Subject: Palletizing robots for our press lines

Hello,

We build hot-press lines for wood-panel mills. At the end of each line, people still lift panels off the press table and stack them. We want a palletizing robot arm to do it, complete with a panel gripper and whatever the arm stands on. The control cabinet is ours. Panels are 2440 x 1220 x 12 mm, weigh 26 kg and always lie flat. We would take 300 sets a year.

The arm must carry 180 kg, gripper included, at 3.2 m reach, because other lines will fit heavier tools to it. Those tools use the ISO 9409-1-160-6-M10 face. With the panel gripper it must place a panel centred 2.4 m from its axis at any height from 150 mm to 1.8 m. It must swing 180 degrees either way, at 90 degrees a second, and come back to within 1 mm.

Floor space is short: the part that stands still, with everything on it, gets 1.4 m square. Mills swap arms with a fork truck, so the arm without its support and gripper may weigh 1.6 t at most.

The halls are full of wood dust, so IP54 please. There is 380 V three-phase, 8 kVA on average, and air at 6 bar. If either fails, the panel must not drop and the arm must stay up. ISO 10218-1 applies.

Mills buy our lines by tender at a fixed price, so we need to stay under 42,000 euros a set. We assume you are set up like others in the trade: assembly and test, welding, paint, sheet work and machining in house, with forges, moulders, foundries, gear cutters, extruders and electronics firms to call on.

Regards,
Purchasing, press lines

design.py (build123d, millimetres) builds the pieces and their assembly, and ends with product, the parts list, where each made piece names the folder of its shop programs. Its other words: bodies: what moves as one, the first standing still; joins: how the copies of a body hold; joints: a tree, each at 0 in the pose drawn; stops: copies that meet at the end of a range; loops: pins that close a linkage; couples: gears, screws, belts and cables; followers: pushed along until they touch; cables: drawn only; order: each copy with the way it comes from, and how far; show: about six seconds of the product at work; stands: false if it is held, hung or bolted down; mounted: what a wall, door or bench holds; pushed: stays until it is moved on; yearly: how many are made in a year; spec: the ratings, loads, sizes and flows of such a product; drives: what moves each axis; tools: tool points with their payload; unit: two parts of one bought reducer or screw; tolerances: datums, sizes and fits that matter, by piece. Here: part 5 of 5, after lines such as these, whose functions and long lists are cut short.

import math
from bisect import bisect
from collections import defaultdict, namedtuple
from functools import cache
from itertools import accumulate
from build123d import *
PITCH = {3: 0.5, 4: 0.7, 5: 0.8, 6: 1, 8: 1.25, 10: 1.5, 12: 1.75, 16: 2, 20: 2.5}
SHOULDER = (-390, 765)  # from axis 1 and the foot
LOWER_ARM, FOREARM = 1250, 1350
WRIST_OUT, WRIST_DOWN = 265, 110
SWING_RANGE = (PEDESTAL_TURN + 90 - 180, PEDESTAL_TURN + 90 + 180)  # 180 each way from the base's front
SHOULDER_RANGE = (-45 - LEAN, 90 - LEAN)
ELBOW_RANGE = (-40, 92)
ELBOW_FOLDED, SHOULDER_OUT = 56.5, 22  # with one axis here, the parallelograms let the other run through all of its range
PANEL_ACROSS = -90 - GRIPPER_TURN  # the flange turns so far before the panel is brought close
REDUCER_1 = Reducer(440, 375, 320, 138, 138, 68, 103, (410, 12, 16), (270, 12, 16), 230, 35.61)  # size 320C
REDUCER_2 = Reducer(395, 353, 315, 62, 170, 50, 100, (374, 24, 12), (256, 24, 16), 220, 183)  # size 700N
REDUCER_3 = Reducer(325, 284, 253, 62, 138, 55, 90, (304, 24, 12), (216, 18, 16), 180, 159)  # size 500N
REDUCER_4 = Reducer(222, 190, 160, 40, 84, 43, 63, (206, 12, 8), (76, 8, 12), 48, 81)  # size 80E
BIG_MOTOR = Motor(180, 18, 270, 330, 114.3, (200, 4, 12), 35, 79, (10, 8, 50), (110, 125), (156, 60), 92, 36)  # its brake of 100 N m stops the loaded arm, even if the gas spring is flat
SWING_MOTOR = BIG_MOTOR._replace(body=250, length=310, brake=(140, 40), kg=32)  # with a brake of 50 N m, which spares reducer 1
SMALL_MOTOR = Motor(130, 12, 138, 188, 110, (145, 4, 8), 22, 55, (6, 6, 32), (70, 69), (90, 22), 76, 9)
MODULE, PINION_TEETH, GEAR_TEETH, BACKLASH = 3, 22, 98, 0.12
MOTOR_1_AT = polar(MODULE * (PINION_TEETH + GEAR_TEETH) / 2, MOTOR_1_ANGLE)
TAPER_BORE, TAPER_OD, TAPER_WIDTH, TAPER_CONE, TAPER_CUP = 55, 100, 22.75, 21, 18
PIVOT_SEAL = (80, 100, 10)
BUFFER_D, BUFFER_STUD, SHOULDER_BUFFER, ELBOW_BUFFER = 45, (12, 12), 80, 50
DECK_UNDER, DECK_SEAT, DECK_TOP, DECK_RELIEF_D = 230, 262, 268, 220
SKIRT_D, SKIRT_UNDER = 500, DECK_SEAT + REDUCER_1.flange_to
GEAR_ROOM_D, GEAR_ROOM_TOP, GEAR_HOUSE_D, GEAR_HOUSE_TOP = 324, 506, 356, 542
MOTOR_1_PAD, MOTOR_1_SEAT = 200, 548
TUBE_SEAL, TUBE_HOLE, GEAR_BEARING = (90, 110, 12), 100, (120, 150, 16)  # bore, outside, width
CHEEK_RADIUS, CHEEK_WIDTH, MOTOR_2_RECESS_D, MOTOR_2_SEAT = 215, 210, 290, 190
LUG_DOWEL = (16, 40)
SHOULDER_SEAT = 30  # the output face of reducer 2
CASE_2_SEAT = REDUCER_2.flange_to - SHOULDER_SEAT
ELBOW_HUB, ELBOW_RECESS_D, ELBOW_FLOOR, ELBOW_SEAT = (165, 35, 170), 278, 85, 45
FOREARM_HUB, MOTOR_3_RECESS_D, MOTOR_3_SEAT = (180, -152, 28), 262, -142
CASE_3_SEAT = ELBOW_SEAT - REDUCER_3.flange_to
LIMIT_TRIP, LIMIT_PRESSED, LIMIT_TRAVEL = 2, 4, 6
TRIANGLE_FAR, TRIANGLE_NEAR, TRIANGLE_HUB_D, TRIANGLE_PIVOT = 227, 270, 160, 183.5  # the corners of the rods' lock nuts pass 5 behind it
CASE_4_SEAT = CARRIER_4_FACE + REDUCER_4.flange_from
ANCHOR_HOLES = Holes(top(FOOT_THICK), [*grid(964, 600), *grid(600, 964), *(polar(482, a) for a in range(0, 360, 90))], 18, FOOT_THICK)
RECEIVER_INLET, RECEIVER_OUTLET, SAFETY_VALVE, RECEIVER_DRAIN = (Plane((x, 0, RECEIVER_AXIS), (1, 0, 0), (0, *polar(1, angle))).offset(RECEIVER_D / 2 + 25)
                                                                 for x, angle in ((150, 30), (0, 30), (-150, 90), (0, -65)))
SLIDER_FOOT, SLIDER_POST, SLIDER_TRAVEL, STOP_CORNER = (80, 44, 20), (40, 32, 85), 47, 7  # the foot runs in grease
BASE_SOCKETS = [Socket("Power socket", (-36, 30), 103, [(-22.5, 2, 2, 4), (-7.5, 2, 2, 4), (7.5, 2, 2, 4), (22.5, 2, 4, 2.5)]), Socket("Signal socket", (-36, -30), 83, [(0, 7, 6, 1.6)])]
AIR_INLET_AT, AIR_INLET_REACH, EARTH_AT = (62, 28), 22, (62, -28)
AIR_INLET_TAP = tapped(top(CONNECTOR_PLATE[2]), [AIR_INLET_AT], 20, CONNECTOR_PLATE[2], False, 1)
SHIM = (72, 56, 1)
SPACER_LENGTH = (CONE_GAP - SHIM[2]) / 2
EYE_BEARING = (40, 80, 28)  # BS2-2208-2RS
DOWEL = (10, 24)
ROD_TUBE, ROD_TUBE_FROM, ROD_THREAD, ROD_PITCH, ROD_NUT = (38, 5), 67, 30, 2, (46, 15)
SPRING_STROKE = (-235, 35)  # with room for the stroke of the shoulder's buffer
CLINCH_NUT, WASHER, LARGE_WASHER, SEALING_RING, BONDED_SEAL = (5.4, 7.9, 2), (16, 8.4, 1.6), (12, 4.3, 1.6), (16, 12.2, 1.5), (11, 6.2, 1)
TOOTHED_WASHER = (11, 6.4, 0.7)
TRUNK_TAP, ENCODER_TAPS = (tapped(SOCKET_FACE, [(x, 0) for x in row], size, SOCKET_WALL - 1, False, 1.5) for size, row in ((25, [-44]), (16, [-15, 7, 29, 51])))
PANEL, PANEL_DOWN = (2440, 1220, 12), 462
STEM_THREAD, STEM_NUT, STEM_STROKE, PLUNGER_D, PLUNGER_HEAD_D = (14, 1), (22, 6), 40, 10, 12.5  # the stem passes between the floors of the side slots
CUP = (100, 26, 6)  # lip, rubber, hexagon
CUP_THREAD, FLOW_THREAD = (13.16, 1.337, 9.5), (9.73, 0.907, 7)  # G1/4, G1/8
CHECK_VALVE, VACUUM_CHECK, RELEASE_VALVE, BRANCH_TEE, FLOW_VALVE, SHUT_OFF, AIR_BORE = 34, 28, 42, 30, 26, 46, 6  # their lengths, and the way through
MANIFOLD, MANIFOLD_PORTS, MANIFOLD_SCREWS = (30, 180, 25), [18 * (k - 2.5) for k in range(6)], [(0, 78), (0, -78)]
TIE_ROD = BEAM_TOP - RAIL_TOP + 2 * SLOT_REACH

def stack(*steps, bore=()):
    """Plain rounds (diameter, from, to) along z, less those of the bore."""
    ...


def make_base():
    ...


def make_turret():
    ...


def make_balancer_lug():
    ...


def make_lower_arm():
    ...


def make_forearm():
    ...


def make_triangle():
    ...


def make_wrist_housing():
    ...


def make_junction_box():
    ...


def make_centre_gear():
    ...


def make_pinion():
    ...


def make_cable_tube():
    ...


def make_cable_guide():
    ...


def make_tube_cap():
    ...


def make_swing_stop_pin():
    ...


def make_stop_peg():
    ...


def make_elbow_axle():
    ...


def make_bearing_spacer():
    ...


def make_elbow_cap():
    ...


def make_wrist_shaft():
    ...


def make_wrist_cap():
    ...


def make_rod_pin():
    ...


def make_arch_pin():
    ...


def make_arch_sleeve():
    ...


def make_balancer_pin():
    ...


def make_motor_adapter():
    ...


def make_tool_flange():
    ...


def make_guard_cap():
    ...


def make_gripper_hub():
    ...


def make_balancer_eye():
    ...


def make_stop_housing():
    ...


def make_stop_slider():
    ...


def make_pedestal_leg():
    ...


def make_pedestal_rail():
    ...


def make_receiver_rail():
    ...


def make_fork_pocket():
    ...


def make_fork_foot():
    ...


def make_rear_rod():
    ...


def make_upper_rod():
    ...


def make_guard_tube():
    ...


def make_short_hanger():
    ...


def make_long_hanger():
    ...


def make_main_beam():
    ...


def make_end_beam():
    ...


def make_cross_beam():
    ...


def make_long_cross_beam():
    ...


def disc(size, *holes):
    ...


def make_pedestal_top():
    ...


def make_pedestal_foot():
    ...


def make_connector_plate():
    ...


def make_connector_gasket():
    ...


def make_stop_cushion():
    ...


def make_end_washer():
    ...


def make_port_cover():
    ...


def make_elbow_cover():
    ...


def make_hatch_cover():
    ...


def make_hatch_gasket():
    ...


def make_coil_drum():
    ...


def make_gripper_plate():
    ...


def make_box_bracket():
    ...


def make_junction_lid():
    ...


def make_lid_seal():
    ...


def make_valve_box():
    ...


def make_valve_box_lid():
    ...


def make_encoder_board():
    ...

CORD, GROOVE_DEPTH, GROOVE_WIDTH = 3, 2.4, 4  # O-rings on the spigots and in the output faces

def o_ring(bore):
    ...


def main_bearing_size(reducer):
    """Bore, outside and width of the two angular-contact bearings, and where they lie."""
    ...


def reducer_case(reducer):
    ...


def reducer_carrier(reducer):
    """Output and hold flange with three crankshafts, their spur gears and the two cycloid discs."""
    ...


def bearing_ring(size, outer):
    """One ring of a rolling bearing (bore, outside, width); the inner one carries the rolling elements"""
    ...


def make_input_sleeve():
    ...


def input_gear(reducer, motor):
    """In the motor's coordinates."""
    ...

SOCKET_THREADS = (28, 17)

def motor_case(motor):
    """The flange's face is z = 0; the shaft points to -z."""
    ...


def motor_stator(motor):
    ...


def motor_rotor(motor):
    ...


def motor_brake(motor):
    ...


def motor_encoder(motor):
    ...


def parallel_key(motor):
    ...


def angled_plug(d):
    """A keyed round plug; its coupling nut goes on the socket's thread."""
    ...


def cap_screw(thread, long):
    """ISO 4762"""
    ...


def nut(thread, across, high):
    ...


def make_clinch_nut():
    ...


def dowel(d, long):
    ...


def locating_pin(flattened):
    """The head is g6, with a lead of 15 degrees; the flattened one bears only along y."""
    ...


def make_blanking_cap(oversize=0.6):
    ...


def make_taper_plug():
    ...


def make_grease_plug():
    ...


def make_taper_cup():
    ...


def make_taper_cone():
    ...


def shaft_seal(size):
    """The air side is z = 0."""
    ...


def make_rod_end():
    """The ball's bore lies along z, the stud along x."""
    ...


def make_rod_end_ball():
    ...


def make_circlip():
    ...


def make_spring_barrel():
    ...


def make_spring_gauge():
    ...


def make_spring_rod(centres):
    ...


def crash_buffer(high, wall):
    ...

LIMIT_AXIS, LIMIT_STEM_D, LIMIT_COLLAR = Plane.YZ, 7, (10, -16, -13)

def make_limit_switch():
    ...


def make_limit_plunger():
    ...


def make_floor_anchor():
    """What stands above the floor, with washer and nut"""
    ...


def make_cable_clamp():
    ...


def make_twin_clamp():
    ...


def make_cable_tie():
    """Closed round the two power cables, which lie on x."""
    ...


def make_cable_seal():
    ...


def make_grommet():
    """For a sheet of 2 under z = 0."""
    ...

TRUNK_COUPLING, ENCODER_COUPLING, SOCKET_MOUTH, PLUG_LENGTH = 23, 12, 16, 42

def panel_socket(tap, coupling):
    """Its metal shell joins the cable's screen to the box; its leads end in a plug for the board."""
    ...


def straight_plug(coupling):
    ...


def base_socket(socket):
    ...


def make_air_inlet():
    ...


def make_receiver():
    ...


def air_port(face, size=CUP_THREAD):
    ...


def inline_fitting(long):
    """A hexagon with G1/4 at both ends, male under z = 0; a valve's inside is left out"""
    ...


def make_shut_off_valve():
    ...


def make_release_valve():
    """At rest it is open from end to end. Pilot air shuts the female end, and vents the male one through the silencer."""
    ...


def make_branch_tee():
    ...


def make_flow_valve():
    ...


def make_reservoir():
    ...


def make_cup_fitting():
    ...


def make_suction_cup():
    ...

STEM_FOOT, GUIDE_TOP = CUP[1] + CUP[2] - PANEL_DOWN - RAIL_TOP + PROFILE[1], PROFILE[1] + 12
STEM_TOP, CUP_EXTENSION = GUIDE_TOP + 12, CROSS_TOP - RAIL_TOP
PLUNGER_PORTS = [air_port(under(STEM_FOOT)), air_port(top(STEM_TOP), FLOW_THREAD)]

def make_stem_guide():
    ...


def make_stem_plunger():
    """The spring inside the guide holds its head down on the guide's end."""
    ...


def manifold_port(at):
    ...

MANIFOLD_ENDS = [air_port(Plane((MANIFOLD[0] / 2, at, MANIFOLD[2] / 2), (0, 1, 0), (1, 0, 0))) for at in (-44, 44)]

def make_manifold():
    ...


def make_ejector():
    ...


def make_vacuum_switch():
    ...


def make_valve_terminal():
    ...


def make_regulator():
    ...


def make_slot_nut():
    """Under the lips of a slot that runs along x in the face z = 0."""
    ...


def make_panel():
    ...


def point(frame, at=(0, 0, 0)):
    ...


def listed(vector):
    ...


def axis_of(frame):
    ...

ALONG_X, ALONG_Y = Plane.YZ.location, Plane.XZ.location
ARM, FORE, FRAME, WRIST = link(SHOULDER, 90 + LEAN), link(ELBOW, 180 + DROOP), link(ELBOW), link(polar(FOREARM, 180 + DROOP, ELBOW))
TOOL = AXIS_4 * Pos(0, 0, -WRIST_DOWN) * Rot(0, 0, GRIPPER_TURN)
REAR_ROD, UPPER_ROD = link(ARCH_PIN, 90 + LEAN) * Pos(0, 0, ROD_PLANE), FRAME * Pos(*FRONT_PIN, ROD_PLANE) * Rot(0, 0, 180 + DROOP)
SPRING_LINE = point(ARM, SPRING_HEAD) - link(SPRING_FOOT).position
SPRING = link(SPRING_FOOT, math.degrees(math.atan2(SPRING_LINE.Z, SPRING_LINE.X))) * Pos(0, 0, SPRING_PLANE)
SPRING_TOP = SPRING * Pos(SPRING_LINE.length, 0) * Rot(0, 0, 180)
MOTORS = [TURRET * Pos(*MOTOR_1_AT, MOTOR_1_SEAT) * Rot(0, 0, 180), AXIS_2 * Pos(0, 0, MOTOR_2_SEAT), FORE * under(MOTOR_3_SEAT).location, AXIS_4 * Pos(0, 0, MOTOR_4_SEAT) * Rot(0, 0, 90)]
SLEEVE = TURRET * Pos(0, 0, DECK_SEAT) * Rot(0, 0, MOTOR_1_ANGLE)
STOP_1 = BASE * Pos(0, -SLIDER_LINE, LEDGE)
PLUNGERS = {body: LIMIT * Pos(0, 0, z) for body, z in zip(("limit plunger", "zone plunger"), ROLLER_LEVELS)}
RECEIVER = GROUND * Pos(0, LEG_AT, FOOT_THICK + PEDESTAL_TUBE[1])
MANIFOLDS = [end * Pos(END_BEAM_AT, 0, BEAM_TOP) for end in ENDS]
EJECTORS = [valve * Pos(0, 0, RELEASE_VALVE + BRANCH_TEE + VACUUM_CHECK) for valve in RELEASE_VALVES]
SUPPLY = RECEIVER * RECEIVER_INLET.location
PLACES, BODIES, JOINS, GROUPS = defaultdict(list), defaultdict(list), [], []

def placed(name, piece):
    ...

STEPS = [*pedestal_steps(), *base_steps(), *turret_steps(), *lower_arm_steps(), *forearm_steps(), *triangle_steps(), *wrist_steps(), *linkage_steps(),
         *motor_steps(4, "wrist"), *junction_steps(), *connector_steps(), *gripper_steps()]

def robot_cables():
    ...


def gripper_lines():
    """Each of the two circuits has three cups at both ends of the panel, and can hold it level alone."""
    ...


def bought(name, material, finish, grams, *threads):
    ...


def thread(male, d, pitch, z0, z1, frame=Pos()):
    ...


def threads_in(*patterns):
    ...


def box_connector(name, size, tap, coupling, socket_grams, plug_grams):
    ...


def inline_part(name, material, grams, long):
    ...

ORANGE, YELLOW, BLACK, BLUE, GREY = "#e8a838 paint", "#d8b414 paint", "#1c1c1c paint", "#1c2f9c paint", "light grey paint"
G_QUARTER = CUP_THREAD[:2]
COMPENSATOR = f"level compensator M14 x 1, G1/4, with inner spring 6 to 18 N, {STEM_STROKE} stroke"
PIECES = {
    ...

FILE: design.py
    "Locating pin": bought("locating pin DIN 6321 B 20 x 25, hardened and ground", "steel", "steel", 70),
    "Flattened pin": bought("flattened locating pin DIN 6321 C 20 x 25, hardened and ground", "steel", "steel", 47),
    "Blanking cap": bought("push-in sealing cap NBR 30 x 7", "rubber NBR", ORANGE, 3),
    "Cable tie": bought("cable tie 7.6 x 200, 540 N", "nylon", "black plastic", 2),
    "Cable clamp": bought("lined cable clamp 34 with M8 stud", "steel", BLACK, 60, thread(True, 8, PITCH[8], 0, -13)),
    "Twin clamp": bought("lined twin clamp 34 and 10 with M8 stud", "steel", BLACK, 75, thread(True, 8, PITCH[8], 0, -13)),
    "Cable seal": bought("split compression seal for five lines, bore 80, with strain relief, IP65", "rubber EPDM", "black rubber", 140),
    "Grommet": bought("slit rubber grommet 34 for a hole of 40", "rubber", "black rubber", 5),
    **box_connector("Trunk", "M23, 19 poles", TRUNK_TAP, TRUNK_COUPLING, 60, 110), **box_connector("Box", "M12, 8 poles", ENCODER_TAPS, ENCODER_COUPLING, 20, 35),
    "Bonded seal": bought("bonded sealing washer M6", "steel", "zinc steel", 0.5),
    "Power plug": bought("angled power plug, keyed, 8 poles, 630 V 45 A", "zinc", "nickel", 160, thread(False, SOCKET_THREADS[0], 1, 0, -10)),
    "Encoder plug": bought("angled signal plug M17, keyed, 8 poles", "zinc", "nickel", 50, thread(False, SOCKET_THREADS[1], 1, 0, -10)),
    "Power socket": bought("heavy-duty modular panel socket, size 16B, keyed, with flange gasket, 12 contacts 690 V 40 A, 8 contacts 400 V 16 A and earth", "aluminium", GREY, 300),
    "Signal socket": bought("heavy-duty screened panel socket, size 10B, keyed, with flange gasket, 42 contacts 250 V 10 A and earth", "aluminium", GREY, 200),
    "Air inlet": bought("push-in bulkhead union for 10 mm hose, M20 x 1", "brass", "nickel", 85, thread(True, AIR_INLET_TAP.d, AIR_INLET_TAP.pitch, 0, -AIR_INLET_REACH)),
    "Air receiver": bought("air receiver 40 l, 11 bar, with feet, safety valve and drain cock", "steel", "grey paint", 16000, *threads_in(air_port(RECEIVER_INLET))),
    "Slot nut": bought("T-slot nut M8 for slot 8", "steel", "zinc steel", 15, thread(False, 8, PITCH[8], -1, -11)),
    "Stem guide": bought(COMPENSATOR, "steel", "nickel", 70, thread(True, *STEM_THREAD, 0, GUIDE_TOP)),
    "Stem plunger": bought(COMPENSATOR, "steel", "nickel", 90, *threads_in(*PLUNGER_PORTS)),
    "Stem nut": bought("thin nut M14 x 1", "steel", "zinc steel", 10, thread(False, *STEM_THREAD, 0, STEM_NUT[1])),
    "Cup extension": inline_part(f"extension G1/4, {CUP_EXTENSION} long", "aluminium", 65, CUP_EXTENSION),
    "Non-return valve": inline_part("non-return valve G1/4, 12 bar, free flow from the female to the male end", "brass", 55, CHECK_VALVE),
    "Vacuum check valve": inline_part("vacuum check valve G1/4, opens at 0.01 bar, free flow from the male to the female end", "aluminium", 18, VACUUM_CHECK),
    "Release valve": inline_part("air-piloted 3/2 vacuum valve G1/4, normally open, spring return, with nipple, silencer and pilot port for 6 mm hose", "aluminium", 170, RELEASE_VALVE),
    "Branch tee": inline_part("run tee G1/4 male and female, with a push-in branch for 8 mm hose", "brass", 60, BRANCH_TEE),
    "Shut-off valve": inline_part("lockable ball valve G1/4, 16 bar", "brass", 90, SHUT_OFF),
    "Flow valve": bought("vacuum flow valve G1/8 for 8 mm hose, which shuts off an open cup", "aluminium", "aluminium", 10, thread(True, *FLOW_THREAD[:2], 0, -FLOW_THREAD[2])),
    "Vacuum reservoir": bought("vacuum reservoir 2 l with feet, for 8 mm hose", "stainless steel 304", "steel", 1150),
    "Cup fitting": bought("vacuum suction cup 100 mm, flat, nitrile, G1/4 male, 265 N", "brass", "nickel", 26, thread(True, *G_QUARTER, 0, CUP_THREAD[2])),
    "Suction cup": bought("vacuum suction cup 100 mm, flat, nitrile, G1/4 male, 265 N", "rubber NBR", "black rubber", 53),
    "Manifold": bought("vacuum manifold, 2 x G1/4, six push-in ports 8 mm", "aluminium", "aluminium", 340, *threads_in(*MANIFOLD_ENDS)),
    "Ejector": bought("vacuum ejector with silencer, nozzle 1.5, G1/4, 6 bar", "aluminium", "aluminium", 100, thread(True, *G_QUARTER, 0, -CUP_THREAD[2])),
    "Vacuum switch": bought("vacuum switch 24 V, G1/4", "PBT-GF30", "#203070 plastic", 55, thread(True, *G_QUARTER, 0, -CUP_THREAD[2])),
    "Valve terminal": bought("valve terminal with two bistable and two spring-return 3/2 solenoid valves 24 V 2 W and two inputs, IP65", "aluminium", "aluminium", 620),
    "Regulator": bought("filter regulator for 10 mm hose, 10 bar, with foot", "aluminium", "black plastic", 640),
    "Wood panel": {**bought("MDF panel {} x {} x {}".format(*PANEL), "MDF", "#b8a380 paint", 26000), "prop": True},
}


def hinge(name, on_body, moves, frame, **words):
    return {"name": name, "type": "hinge", "on": on_body, "moves": moves, "at": listed(frame.position), "axis": axis_of(frame), **words}


def close_bores(*bores, in_line=(), in_mesh=()):
    """Each is (a point on its axis, its diameter). Those in_line are ground in one set-up with the bore that they serve; those in_mesh set a gear's centre distance, and are cut from probed holes."""
    kinds = ((bores, {}), (in_line, {"position": 0.05}), (in_mesh, {"position": 0.1}))
    return {"features": [{"at": listed(at), "d": d, "size": "H7", **band} for kind, band in kinds for at, d in kind]}


def air_way(start, end, bar):
    return {"of": "air", "bar": bar, "in": listed(point(start, (0, 0, -2))), "out": listed(point(end, (0, 0, -2))), "bore": 5}


def loop(a, b, frame):
    return {"between": [a, b], "at": listed(frame.position), "axis": axis_of(frame)}


if __name__ == "__main__":
    assembly = Compound(children=[
        *placed("Pedestal foot", make_pedestal_foot()),  # Pedestal foot
        *placed("Pedestal leg", make_pedestal_leg()),  # Pedestal leg
        *placed("Receiver rail", make_receiver_rail()),  # Receiver rail
        *placed("Pedestal rail", make_pedestal_rail()),  # Pedestal rail
        *placed("Pedestal top", make_pedestal_top()),  # Pedestal top
        *placed("Hatch cover", make_hatch_cover()),  # Hatch cover
        *placed("Hatch gasket", make_hatch_gasket()),  # Hatch gasket
        *placed("Base", make_base()),  # Base
        *placed("Cable tube", make_cable_tube()),  # Cable tube
        *placed("Cable guide", make_cable_guide()),  # Cable guide
        *placed("Fork foot", make_fork_foot()),  # Fork foot
        *placed("Fork pocket", make_fork_pocket()),  # Fork pocket
        *placed("Stop slider", make_stop_slider()),  # Stop slider
        *placed("Stop housing", make_stop_housing()),  # Stop housing
        *placed("Stop cushion", make_stop_cushion()),  # Stop cushion
        *placed("Turret", make_turret()),  # Turret
        *placed("Centre gear", make_centre_gear()),  # Centre gear
        *placed("Stop peg", make_stop_peg()),  # Stop peg
        *placed("Swing stop pin", make_swing_stop_pin()),  # Swing stop pin
        *placed("Tube cap", make_tube_cap()),  # Tube cap
        *placed("Pinion", make_pinion()),  # Pinion
        *placed("End washer", make_end_washer()),  # End washer
        *placed("Lower arm", make_lower_arm()),  # Lower arm
        *placed("Port cover", make_port_cover()),  # Port cover
        *placed("Forearm", make_forearm()),  # Forearm
        *placed("Elbow axle", make_elbow_axle()),  # Elbow axle
        *placed("Bearing spacer", make_bearing_spacer()),  # Bearing spacer
        *placed("Triangle", make_triangle()),  # Triangle
        *placed("Elbow cap", make_elbow_cap()),  # Elbow cap
        *placed("Elbow cover", make_elbow_cover()),  # Elbow cover
        *placed("Wrist housing", make_wrist_housing()),  # Wrist housing
        *placed("Motor adapter", make_motor_adapter()),  # Motor adapter
        *placed("Tool flange", make_tool_flange()),  # Tool flange
        *placed("Wrist shaft", make_wrist_shaft()),  # Wrist shaft
        *placed("Wrist cap", make_wrist_cap()),  # Wrist cap
        *placed("Rear rod", make_rear_rod()),  # Rear rod
        *placed("Arch pin", make_arch_pin()),  # Arch pin
        *placed("Arch sleeve", make_arch_sleeve()),  # Arch sleeve
        *placed("Rod pin", make_rod_pin()),  # Rod pin
        *placed("Upper rod", make_upper_rod()),  # Upper rod
        *placed("Balancer lug", make_balancer_lug()),  # Balancer lug
        *placed("Balancer pin", make_balancer_pin()),  # Balancer pin
        *placed("Guard cap", make_guard_cap()),  # Guard cap
        *placed("Guard tube", make_guard_tube()),  # Guard tube
        *placed("Balancer eye", make_balancer_eye()),  # Balancer eye
        *placed("Box bracket", make_box_bracket()),  # Box bracket
        *placed("Junction box", make_junction_box()),  # Junction box
        *placed("Encoder board", make_encoder_board()),  # Encoder board
        *placed("Junction lid", make_junction_lid()),  # Junction lid
        *placed("Lid seal", make_lid_seal()),  # Lid seal
        *placed("Connector gasket", make_connector_gasket()),  # Connector gasket
        *placed("Connector plate", make_connector_plate()),  # Connector plate
        *placed("Gripper plate", make_gripper_plate()),  # Gripper plate
        *placed("Main beam", make_main_beam()),  # Main beam
        *placed("End beam", make_end_beam()),  # End beam
        *placed("Short hanger", make_short_hanger()),  # Short hanger
        *placed("Cross beam", make_cross_beam()),  # Cross beam
        *placed("Long hanger", make_long_hanger()),  # Long hanger
        *placed("Long cross beam", make_long_cross_beam()),  # Long cross beam

        *placed("Valve box", make_valve_box()),  # Valve box
        *placed("Valve box lid", make_valve_box_lid()),  # Valve box lid
        *placed("Gripper hub", make_gripper_hub()),  # Gripper hub
        *placed("Coil drum", make_coil_drum()),  # Coil drum
        *placed("Floor anchor", make_floor_anchor()),  # Floor anchor
        *placed("Locating pin", locating_pin(False)),  # Locating pin
        *placed("Flattened pin", locating_pin(True)),  # Flattened pin
        *placed("Blanking cap", make_blanking_cap()),  # Blanking cap
        *placed("Cable tie", make_cable_tie()),  # Cable tie
        *placed("Air receiver", make_receiver()),  # Air receiver
        *placed("Non-return valve", inline_fitting(CHECK_VALVE)),  # Non-return valve
        *placed("Shut-off valve", make_shut_off_valve()),  # Shut-off valve
        *placed("Sealing ring", disc(SEALING_RING)),  # Sealing ring
        *placed("Grease plug", make_grease_plug()),  # Grease plug
        *placed("Toothed washer", disc(TOOTHED_WASHER)),  # Toothed washer
        *placed("Cable clamp", make_cable_clamp()),  # Cable clamp
        *placed("Twin clamp", make_twin_clamp()),  # Twin clamp
        *placed("Cable seal", make_cable_seal()),  # Cable seal
        *placed("Tube seal", shaft_seal(TUBE_SEAL)),  # Tube seal
        *placed("Gear bearing outer ring", bearing_ring(GEAR_BEARING, True)),  # Gear bearing outer ring
        *placed("Gear bearing inner ring", bearing_ring(GEAR_BEARING, False)),  # Gear bearing inner ring
        *placed("Reducer 1 input sleeve", make_input_sleeve()),  # Reducer 1 input sleeve
        *placed("Reducer 1 case", reducer_case(REDUCER_1)),  # Reducer 1 case
        *placed("Reducer 1 bearing outer ring", bearing_ring(main_bearing_size(REDUCER_1)[0], True)),  # Reducer 1 bearing outer ring
        *placed("Reducer 1 carrier", reducer_carrier(REDUCER_1)),  # Reducer 1 carrier
        *placed("Reducer 1 bearing inner ring", bearing_ring(main_bearing_size(REDUCER_1)[0], False)),  # Reducer 1 bearing inner ring
        *placed("Shoulder buffer", crash_buffer(SHOULDER_BUFFER, 3)),  # Shoulder buffer
        *placed("Elbow buffer", crash_buffer(ELBOW_BUFFER, 2.5)),  # Elbow buffer
        *placed("Swing motor case", motor_case(SWING_MOTOR)),  # Swing motor case
        *placed("Swing motor stator", motor_stator(SWING_MOTOR)),  # Swing motor stator
        *placed("Swing motor brake", motor_brake(SWING_MOTOR)),  # Swing motor brake
        *placed("Swing motor encoder", motor_encoder(SWING_MOTOR)),  # Swing motor encoder
        *placed("Swing motor rotor", motor_rotor(SWING_MOTOR)),  # Swing motor rotor
        *placed("Main motor case", motor_case(BIG_MOTOR)),  # Main motor case
        *placed("Main motor stator", motor_stator(BIG_MOTOR)),  # Main motor stator
        *placed("Main motor brake", motor_brake(BIG_MOTOR)),  # Main motor brake
        *placed("Main motor encoder", motor_encoder(BIG_MOTOR)),  # Main motor encoder
        *placed("Main motor rotor", motor_rotor(BIG_MOTOR)),  # Main motor rotor
        *placed("Main motor key", parallel_key(BIG_MOTOR)),  # Main motor key
        *placed("Power plug", angled_plug(SOCKET_THREADS[0])),  # Power plug
        *placed("Encoder plug", angled_plug(SOCKET_THREADS[1])),  # Encoder plug
        *placed("Reducer 2 case", reducer_case(REDUCER_2)),  # Reducer 2 case
        *placed("Reducer 2 bearing outer ring", bearing_ring(main_bearing_size(REDUCER_2)[0], True)),  # Reducer 2 bearing outer ring
        *placed("Reducer 2 carrier", reducer_carrier(REDUCER_2)),  # Reducer 2 carrier
        *placed("Reducer 2 bearing inner ring", bearing_ring(main_bearing_size(REDUCER_2)[0], False)),  # Reducer 2 bearing inner ring
        *placed("Taper plug", make_taper_plug()),  # Taper plug
        *placed("Reducer 2 input gear", input_gear(REDUCER_2, BIG_MOTOR)),  # Reducer 2 input gear
        *placed("Grommet", make_grommet()),  # Grommet
        *placed("Reducer 3 case", reducer_case(REDUCER_3)),  # Reducer 3 case
        *placed("Reducer 3 bearing outer ring", bearing_ring(main_bearing_size(REDUCER_3)[0], True)),  # Reducer 3 bearing outer ring
        *placed("Reducer 3 carrier", reducer_carrier(REDUCER_3)),  # Reducer 3 carrier
        *placed("Reducer 3 bearing inner ring", bearing_ring(main_bearing_size(REDUCER_3)[0], False)),  # Reducer 3 bearing inner ring
        *placed("Pivot bearing cup", make_taper_cup()),  # Pivot bearing cup
        *placed("Pivot bearing cone", make_taper_cone()),  # Pivot bearing cone
        *placed("Pivot seal", shaft_seal(PIVOT_SEAL)),  # Pivot seal
        *placed("Shim ring", disc(SHIM)),  # Shim ring
        *placed("Limit switch", make_limit_switch()),  # Limit switch
        *placed("Limit switch plunger", make_limit_plunger()),  # Limit switch plunger
        *placed("Large washer", disc(LARGE_WASHER)),  # Large washer
        *placed("Reducer 3 input gear", input_gear(REDUCER_3, BIG_MOTOR)),  # Reducer 3 input gear
        *placed("Reducer 4 case", reducer_case(REDUCER_4)),  # Reducer 4 case
        *placed("Reducer 4 bearing outer ring", bearing_ring(main_bearing_size(REDUCER_4)[0], True)),  # Reducer 4 bearing outer ring
        *placed("Reducer 4 carrier", reducer_carrier(REDUCER_4)),  # Reducer 4 carrier
        *placed("Reducer 4 bearing inner ring", bearing_ring(main_bearing_size(REDUCER_4)[0], False)),  # Reducer 4 bearing inner ring
        *placed("Rod end", make_rod_end()),  # Rod end
        *placed("Rod end ball", make_rod_end_ball()),  # Rod end ball
        *placed("Rod lock nut", nut(ROD_THREAD, *ROD_NUT)),  # Rod lock nut
        *placed("Left-hand rod end", make_rod_end()),  # Left-hand rod end
        *placed("Left-hand rod end ball", make_rod_end_ball()),  # Left-hand rod end ball
        *placed("Left-hand rod lock nut", nut(ROD_THREAD, *ROD_NUT)),  # Left-hand rod lock nut
        *placed("Lug dowel", dowel(*LUG_DOWEL)),  # Lug dowel
        *placed("Gas spring barrel", make_spring_barrel()),  # Gas spring barrel
        *placed("Gas spring rod", make_spring_rod(SPRING_LINE.length)),  # Gas spring rod
        *placed("Pressure gauge", make_spring_gauge()),  # Pressure gauge
        *placed("Eye bearing outer ring", bearing_ring(EYE_BEARING, True)),  # Eye bearing outer ring
        *placed("Eye bearing inner ring", bearing_ring(EYE_BEARING, False)),  # Eye bearing inner ring
        *placed("Circlip", make_circlip()),  # Circlip
        *placed("Wrist motor case", motor_case(SMALL_MOTOR)),  # Wrist motor case
        *placed("Wrist motor stator", motor_stator(SMALL_MOTOR)),  # Wrist motor stator
        *placed("Wrist motor brake", motor_brake(SMALL_MOTOR)),  # Wrist motor brake
        *placed("Wrist motor encoder", motor_encoder(SMALL_MOTOR)),  # Wrist motor encoder
        *placed("Wrist motor rotor", motor_rotor(SMALL_MOTOR)),  # Wrist motor rotor
        *placed("Wrist motor key", parallel_key(SMALL_MOTOR)),  # Wrist motor key
        *placed("Reducer 4 input gear", input_gear(REDUCER_4, SMALL_MOTOR)),  # Reducer 4 input gear
        *placed("Clinch nut", make_clinch_nut()),  # Clinch nut
        *placed("Trunk socket", panel_socket(TRUNK_TAP, TRUNK_COUPLING)),  # Trunk socket
        *placed("Trunk plug", straight_plug(TRUNK_COUPLING)),  # Trunk plug
        *placed("Box socket", panel_socket(ENCODER_TAPS, ENCODER_COUPLING)),  # Box socket
        *placed("Box plug", straight_plug(ENCODER_COUPLING)),  # Box plug
        *placed("Bonded seal", disc(BONDED_SEAL)),  # Bonded seal
        *placed("Power socket", base_socket(BASE_SOCKETS[0])),  # Power socket
        *placed("Signal socket", base_socket(BASE_SOCKETS[1])),  # Signal socket
        *placed("Air inlet", make_air_inlet()),  # Air inlet
        *placed("Earth nut", nut(6, 10, 5.2)),  # Earth nut
        *placed("Slot nut", make_slot_nut()),  # Slot nut
        *placed("Washer", disc(WASHER)),  # Washer
        *placed("Stem guide", make_stem_guide()),  # Stem guide
        *placed("Stem plunger", make_stem_plunger()),  # Stem plunger
        *placed("Flow valve", make_flow_valve()),  # Flow valve
        *placed("Cup extension", inline_fitting(CUP_EXTENSION)),  # Cup extension
        *placed("Stem nut", nut(STEM_THREAD[0], *STEM_NUT)),  # Stem nut
        *placed("Cup fitting", make_cup_fitting()),  # Cup fitting
        *placed("Suction cup", make_suction_cup()),  # Suction cup
        *placed("Tie rod", stack((8, -TIE_ROD, 0))),  # Tie rod
        *placed("Nut M8", nut(8, 13, 6.8)),  # Nut M8
        *placed("Manifold", make_manifold()),  # Manifold
        *placed("Release valve", make_release_valve()),  # Release valve
        *placed("Branch tee", make_branch_tee()),  # Branch tee
        *placed("Vacuum check valve", inline_fitting(VACUUM_CHECK)),  # Vacuum check valve
        *placed("Ejector", make_ejector()),  # Ejector
        *placed("Vacuum reservoir", make_reservoir()),  # Vacuum reservoir
        *placed("Vacuum switch", make_vacuum_switch()),  # Vacuum switch
        *placed("Regulator", make_regulator()),  # Regulator
        *placed("Valve terminal", make_valve_terminal()),  # Valve terminal
        *placed("Dowel", dowel(*DOWEL)),  # Dowel
        *placed("Wood panel", make_panel()),  # Wood panel
        *placed("O-ring 370.2x3", o_ring(REDUCER_1.body_d - 2 * GROOVE_DEPTH)),  # O-ring 370.2x3
        *placed("O-ring 230x3", o_ring(REDUCER_1.seal)),  # O-ring 230x3
        *placed("O-ring 109.5x3", o_ring(BIG_MOTOR.spigot - 2 * GROOVE_DEPTH)),  # O-ring 109.5x3
        *placed("O-ring 348.2x3", o_ring(REDUCER_2.body_d - 2 * GROOVE_DEPTH)),  # O-ring 348.2x3
        *placed("O-ring 220x3", o_ring(REDUCER_2.seal)),  # O-ring 220x3
        *placed("O-ring 279.2x3", o_ring(REDUCER_3.body_d - 2 * GROOVE_DEPTH)),  # O-ring 279.2x3
        *placed("O-ring 180x3", o_ring(REDUCER_3.seal)),  # O-ring 180x3
        *placed("O-ring 185.2x3", o_ring(REDUCER_4.body_d - 2 * GROOVE_DEPTH)),  # O-ring 185.2x3
        *placed("O-ring 48x3", o_ring(REDUCER_4.seal)),  # O-ring 48x3
        *placed("O-ring 105.2x3", o_ring(SMALL_MOTOR.spigot - 2 * GROOVE_DEPTH)),  # O-ring 105.2x3
        *placed("Screw M3x8", cap_screw(3, 8)),  # Screw M3x8
        *placed("Screw M4x8", cap_screw(4, 8)),  # Screw M4x8
        *placed("Painted screw M4x8", cap_screw(4, 8)),  # Painted screw M4x8
        *placed("Screw M4x10", cap_screw(4, 10)),  # Screw M4x10
        *placed("Screw M4x12", cap_screw(4, 12)),  # Screw M4x12
        *placed("Screw M4x50", cap_screw(4, 50)),  # Screw M4x50
        *placed("Screw M6x12", cap_screw(6, 12)),  # Screw M6x12
        *placed("Screw M6x14", cap_screw(6, 14)),  # Screw M6x14
        *placed("Screw M6x16", cap_screw(6, 16)),  # Screw M6x16
        *placed("Screw M6x20", cap_screw(6, 20)),  # Screw M6x20
        *placed("Screw M6x35", cap_screw(6, 35)),  # Screw M6x35
        *placed("Screw M8x12", cap_screw(8, 12)),  # Screw M8x12
        *placed("Screw M8x14", cap_screw(8, 14)),  # Screw M8x14
        *placed("Screw M8x16", cap_screw(8, 16)),  # Screw M8x16
        *placed("Painted screw M8x20", cap_screw(8, 20)),  # Painted screw M8x20
        *placed("Screw M8x22", cap_screw(8, 22)),  # Screw M8x22
        *placed("Screw M8x25", cap_screw(8, 25)),  # Screw M8x25
        *placed("Screw M8x30", cap_screw(8, 30)),  # Screw M8x30
        *placed("Screw M8x35", cap_screw(8, 35)),  # Screw M8x35
        *placed("Screw M8x40", cap_screw(8, 40)),  # Screw M8x40
        *placed("Screw M8x60", cap_screw(8, 60)),  # Screw M8x60
        *placed("Screw M8x90", cap_screw(8, 90)),  # Screw M8x90
        *placed("Screw M8x130", cap_screw(8, 130)),  # Screw M8x130
        *placed("Screw M10x65", cap_screw(10, 65)),  # Screw M10x65
        *placed("Screw M12x25", cap_screw(12, 25)),  # Screw M12x25
        *placed("Screw M12x30", cap_screw(12, 30)),  # Screw M12x30
        *placed("Screw M12x35", cap_screw(12, 35)),  # Screw M12x35
        *placed("Screw M12x55", cap_screw(12, 55)),  # Screw M12x55
        *placed("Screw M12x70", cap_screw(12, 70)),  # Screw M12x70
        *placed("Screw M12x140", cap_screw(12, 140)),  # Screw M12x140
        *placed("Screw M16x35", cap_screw(16, 35)),  # Screw M16x35
        *placed("Screw M16x50", cap_screw(16, 50)),  # Screw M16x50
        *placed("Screw M16x55", cap_screw(16, 55)),  # Screw M16x55
        *placed("Painted screw M16x55", cap_screw(16, 55)),  # Painted screw M16x55
        *placed("Screw M16x60", cap_screw(16, 60)),  # Screw M16x60
        *placed("Screw M16x100", cap_screw(16, 100)),  # Screw M16x100
        *placed("Screw M20x45", cap_screw(20, 45)),  # Screw M20x45
        *placed("Screw M20x65", cap_screw(20, 65)),  # Screw M20x65
    ])

product = {
    "name": "Four-axis palletizing robot, 180 kg, with pedestal and vacuum gripper",
    "yearly": 300,
    "pieces": PIECES,
    "bodies": dict(BODIES),
    "joins": JOINS,
    # Each range is the axis's own. The controller also keeps the forearm within DROOP_RANGE, and the gripper off arm, pedestal and floor; the limit switch holds it to a crawl near both ends, and cuts the drives past them.
    # The rods' ends are ball joints that work as hinges
    "joints": [
        hinge("swing", "frame", "turret", SLEEVE, range=list(SWING_RANGE)),
        hinge("shoulder", "turret", "lower arm", ARM, range=list(SHOULDER_RANGE), after={"elbow": ELBOW_FOLDED, "flange": PANEL_ACROSS}),
        hinge("elbow", "lower arm", "forearm", FORE, range=list(ELBOW_RANGE), after={"shoulder": SHOULDER_OUT, "flange": PANEL_ACROSS}),
        hinge("flange", "wrist", "gripper", TOOL, range=[-360, 360]),
        hinge("triangle", "lower arm", "triangle", FRAME * Pos(0, 0, TRIANGLE_PIVOT)),
        hinge("wrist", "forearm", "wrist", WRIST),
        hinge("rear rod", "turret", "rear rod", REAR_ROD),
        hinge("upper rod", "triangle", "upper rod", UPPER_ROD),
        hinge("balancer", "turret", "balancer barrel", SPRING),
        hinge("balancer stroke", "balancer barrel", "balancer rod", SPRING * ALONG_X, type="slide", range=list(SPRING_STROKE)),
        hinge("stop slider", "frame", "stop slider", STOP_1 * ALONG_X, type="slide", range=[-SLIDER_TRAVEL, SLIDER_TRAVEL]),
        *(hinge(body, "wrist", body, frame * LIMIT_AXIS.location, type="slide", range=[0, LIMIT_TRAVEL]) for body, frame in PLUNGERS.items()),
        *(hinge(f"cup {k + 1}", "gripper", f"cup {k + 1}", stem, type="slide", range=[0, STEM_STROKE], holds_by="load") for k, stem in enumerate(PLACES["Stem guide"])),
        hinge("centre gear", "turret", "centre gear", SLEEVE),
        *(hinge(f"rotor {k + 1}", body, f"rotor {k + 1}", MOTORS[k]) for k, body in enumerate(("turret", "turret", "forearm", "wrist"))),
    ],
    "stops": [
        *({"joint": "stop slider", "at": way * SLIDER_TRAVEL, "between": ["Stop slider-1", f"Stop cushion-{k + 1}"]} for k, way in enumerate((1, -1))),
        *({"joint": body, "at": end, "between": [f"Limit switch plunger-{k + 1}", "Limit switch-1"]} for k, body in enumerate(PLUNGERS) for end in (0, LIMIT_TRAVEL)),
        *({"joint": f"cup {k + 1}", "at": end, "between": [f"Stem plunger-{k + 1}", f"Stem guide-{k + 1}"]} for k in range(len(PLACES["Stem guide"])) for end in (0, STEM_STROKE)),
    ],
    "loops": [loop("rear rod", "triangle", REAR_ROD * Pos(LOWER_ARM, 0)), loop("upper rod", "wrist", UPPER_ROD * Pos(FOREARM, 0)), loop("balancer rod", "lower arm", SPRING_TOP)],
    "couples": [
        {"follows": "centre gear", "drive": "swing", "ratio": -REDUCER_1.ratio, "between": ["Reducer 1 input sleeve-1", "Reducer 1 carrier-1"], "unit": True},
        {"follows": "rotor 1", "drive": "centre gear", "ratio": -GEAR_TEETH / PINION_TEETH, "between": ["Pinion-1", "Centre gear-1"]},
        *({"follows": f"rotor {k}", "drive": joint, "ratio": way * reducer.ratio, "between": [f"Reducer {k} input gear-1", f"Reducer {k} carrier-1"], "unit": True}
          for k, joint, reducer, way in ((2, "shoulder", REDUCER_2, -1), (3, "elbow", REDUCER_3, 1), (4, "flange", REDUCER_4, 1))),
    ],
    "followers": [{"joint": "stop slider", "between": ["Stop slider-1", "Swing stop pin-1"], "pushed": True},
                  *({"joint": body, "between": [f"Limit switch plunger-{k + 1}", "Forearm-1"], "toward": -1} for k, body in enumerate(PLUNGERS))],
    # The gas spring on "balancer stroke" takes up to 5800 N m off the shoulder, which then holds 6900 at most (38 of its motor's 44 N m), and tilts reducer 2 with 9.5 of the 15 kN m that it bears. It is listed as a slide only
    # With full load at full reach the controller lengthens the ramps, so that the bearing of reducer 1 stays within its 20.6 kN m, and that of reducer 2 within its 15.
    "drives": [
        {"joint": "swing", "by": ["Swing motor stator-1", "Swing motor rotor-1"], "rated": 3130, "peak": 7840, "speed": 90, "brake": True},
        {"joint": "shoulder", "by": ["Main motor stator-1", "Main motor rotor-1"], "rated": 6800, "peak": 17000, "speed": 100, "brake": True},
        {"joint": "elbow", "by": ["Main motor stator-2", "Main motor rotor-2"], "rated": 4900, "peak": 12250, "speed": 110, "brake": True},
        {"joint": "flange", "by": ["Wrist motor stator-1", "Wrist motor rotor-1"], "rated": 570, "peak": 1580, "speed": 195, "brake": True},
    ],
    "tools": [{"on": "Tool flange-1", "at": listed(TOOL.position), "payload_kg": 180}],
    # The cabinet is left out. It takes 380 V three-phase, 8 kVA, and holds the breakers, the drives and the stop button: the drives brake the axes, then their torque is cut and the brakes drop.
    # The brakes alone stop the loaded shoulder from full speed within 24 degrees: 18.3 kN m stand against 6.9 of weight, or 11 if the gas spring is flat.
    # Rails, through the two base sockets: 380 V from drives 1 to 3 (24 A, 60 A peak for a second; windings of 110 V per 1000 rpm) and drive 4 (4 A, 11 A peak); 24 V 10 A for brakes, valves and switches;
    #   5 V 1 A for the encoders; 3.6 V from the cell on the encoder board, behind a diode and 220 ohm each, keeps their turn counters.
    # Earth: a core of each motor cable to that motor and its link; a wire from the power socket to the stud in the connector plate, and on to the base.
    # Motors 1, 2, 3 with their brakes: drives and brake outputs 1 to 3, each by a 14 mm cable (4 x 4 + 2 x 1 mm2) from the power socket.
    # Motor 4 with its brake: drive and brake output 4, by a 10 mm cable (4 x 1.5 + 2 x 0.5 mm2) from the power socket.
    # Encoders 1 to 4 with the winding sensors: a 7 mm cable each to the junction box, then one 10 mm cable to the signal socket and the drives' inputs. The box joins their screens.
    # The limit switch at the wrist: two 24 V channels of the stop circuit and two for the slow zone, by a 5 mm cable of eight cores from the signal socket.
    # Four solenoid valves and two vacuum switches: the controller's 24 V outputs and inputs, by a 7 mm cable (12 x 0.25 mm2) to the valve terminal, and 5 mm cables from there.
    # Air at 6 bar: shut-off and non-return valve, receiver, inlet, 10 mm hose along the arm, regulator, valves, ejectors.
    # Vacuum: cups, flow valves, manifold, release valve, tee to the reservoir, check valve, ejector. To let go, pilot air makes the release valve shut the reservoir and vent only the cups;
    #   the reservoir stays at -0.85 bar, and at the next pick its 2 l bring the cups' 0.3 l to -0.74 at once. If air or power fails, the valve rests open, and the reservoirs hold the panel for a while. If the air fails, the controller sets the panel down as soon as a vacuum switch reports it.
    # Two corrugated conduits of 34 carry the cables over shoulder and elbow, and over the wrist's pivot.
    "cables": robot_cables() + gripper_lines(),
    "tolerances": {
        "Base": close_bores(((0, 0, DECK_SEAT + 2), REDUCER_1.carrier_d)),
        "Turret": close_bores(in_line=[((0, 0, SKIRT_UNDER + 10), REDUCER_1.body_d), ((0, 0, GEAR_ROOM_TOP + 8), GEAR_BEARING[1]),
                                       ((SHOULDER[0], CASE_2_SEAT + 10, SHOULDER[1]), REDUCER_2.body_d), ((SHOULDER[0], MOTOR_2_SEAT - 5, SHOULDER[1]), BIG_MOTOR.spigot)],
                              in_mesh=[((*MOTOR_1_AT, MOTOR_1_SEAT - 5), BIG_MOTOR.spigot)]),
        "Lower arm": close_bores(((0, 0, SHOULDER_SEAT - 4), REDUCER_2.carrier_d), ((LOWER_ARM, 0, ELBOW_SEAT - 4), REDUCER_3.carrier_d)),
        "Forearm": close_bores(((0, 0, CASE_3_SEAT - 10), REDUCER_3.body_d), ((0, 0, MOTOR_3_SEAT + 5), BIG_MOTOR.spigot)),
        "Wrist housing": close_bores(((-WRIST_OUT, CASE_4_SEAT - 10, 0), REDUCER_4.body_d)),
        "Bearing spacer": {"datums": [[TAPER_BORE / 2 + 3, 0, 0]], "features": [{"at": [TAPER_BORE / 2 + 3, 0, SPACER_LENGTH], "place": 0.02}]},
        "together": [["Turret", "Balancer lug"]],
    },
    "order": GROUPS + STEPS,
    "show": [
        {"move": {"shoulder": -25, "elbow": 22}, "seconds": 1},
        {"move": {"swing": -100, "flange": 30}, "seconds": 1.8},
        {"move": {"swing": 85, "flange": -60}, "seconds": 2.8},
        {"move": {"shoulder": 20, "elbow": 5}, "seconds": 1.2},
    ],
    "stands": False,
    "mounted": ["Pedestal foot-1", *(f"Floor anchor-{k + 1}" for k in range(len(ANCHOR_HOLES.spots)))],
    # The mass is an estimate: 1350 kg for the robot, 350 for the pedestal with its receiver and 50 for the gripper.
    # IP54: base, cable tube, junction box and joints are shut by gaskets and seals; forearm and valve box hold only unbroken cables and sealed units.
    "spec": {"grams": 1750000, "volts": 380, "watts": 8000, "ip": 54, "mates": [["Tool flange-1", "PCD 160"]],
             "flows": [air_way(SUPPLY * Pos(0, 0, CHECK_VALVE + SHUT_OFF), RECEIVER * RECEIVER_OUTLET.location, 6),
                       air_way(MANIFOLDS[0] * manifold_port(MANIFOLD_PORTS[0]).location, EJECTORS[0] * Pos(0, 0, 10), 0.8),
                       air_way(PLACES["Cup fitting"][0] * Pos(0, 0, -CUP[2]), PLACES["Flow valve"][0] * Pos(0, 0, FLOW_VALVE), 0.8)]},
}
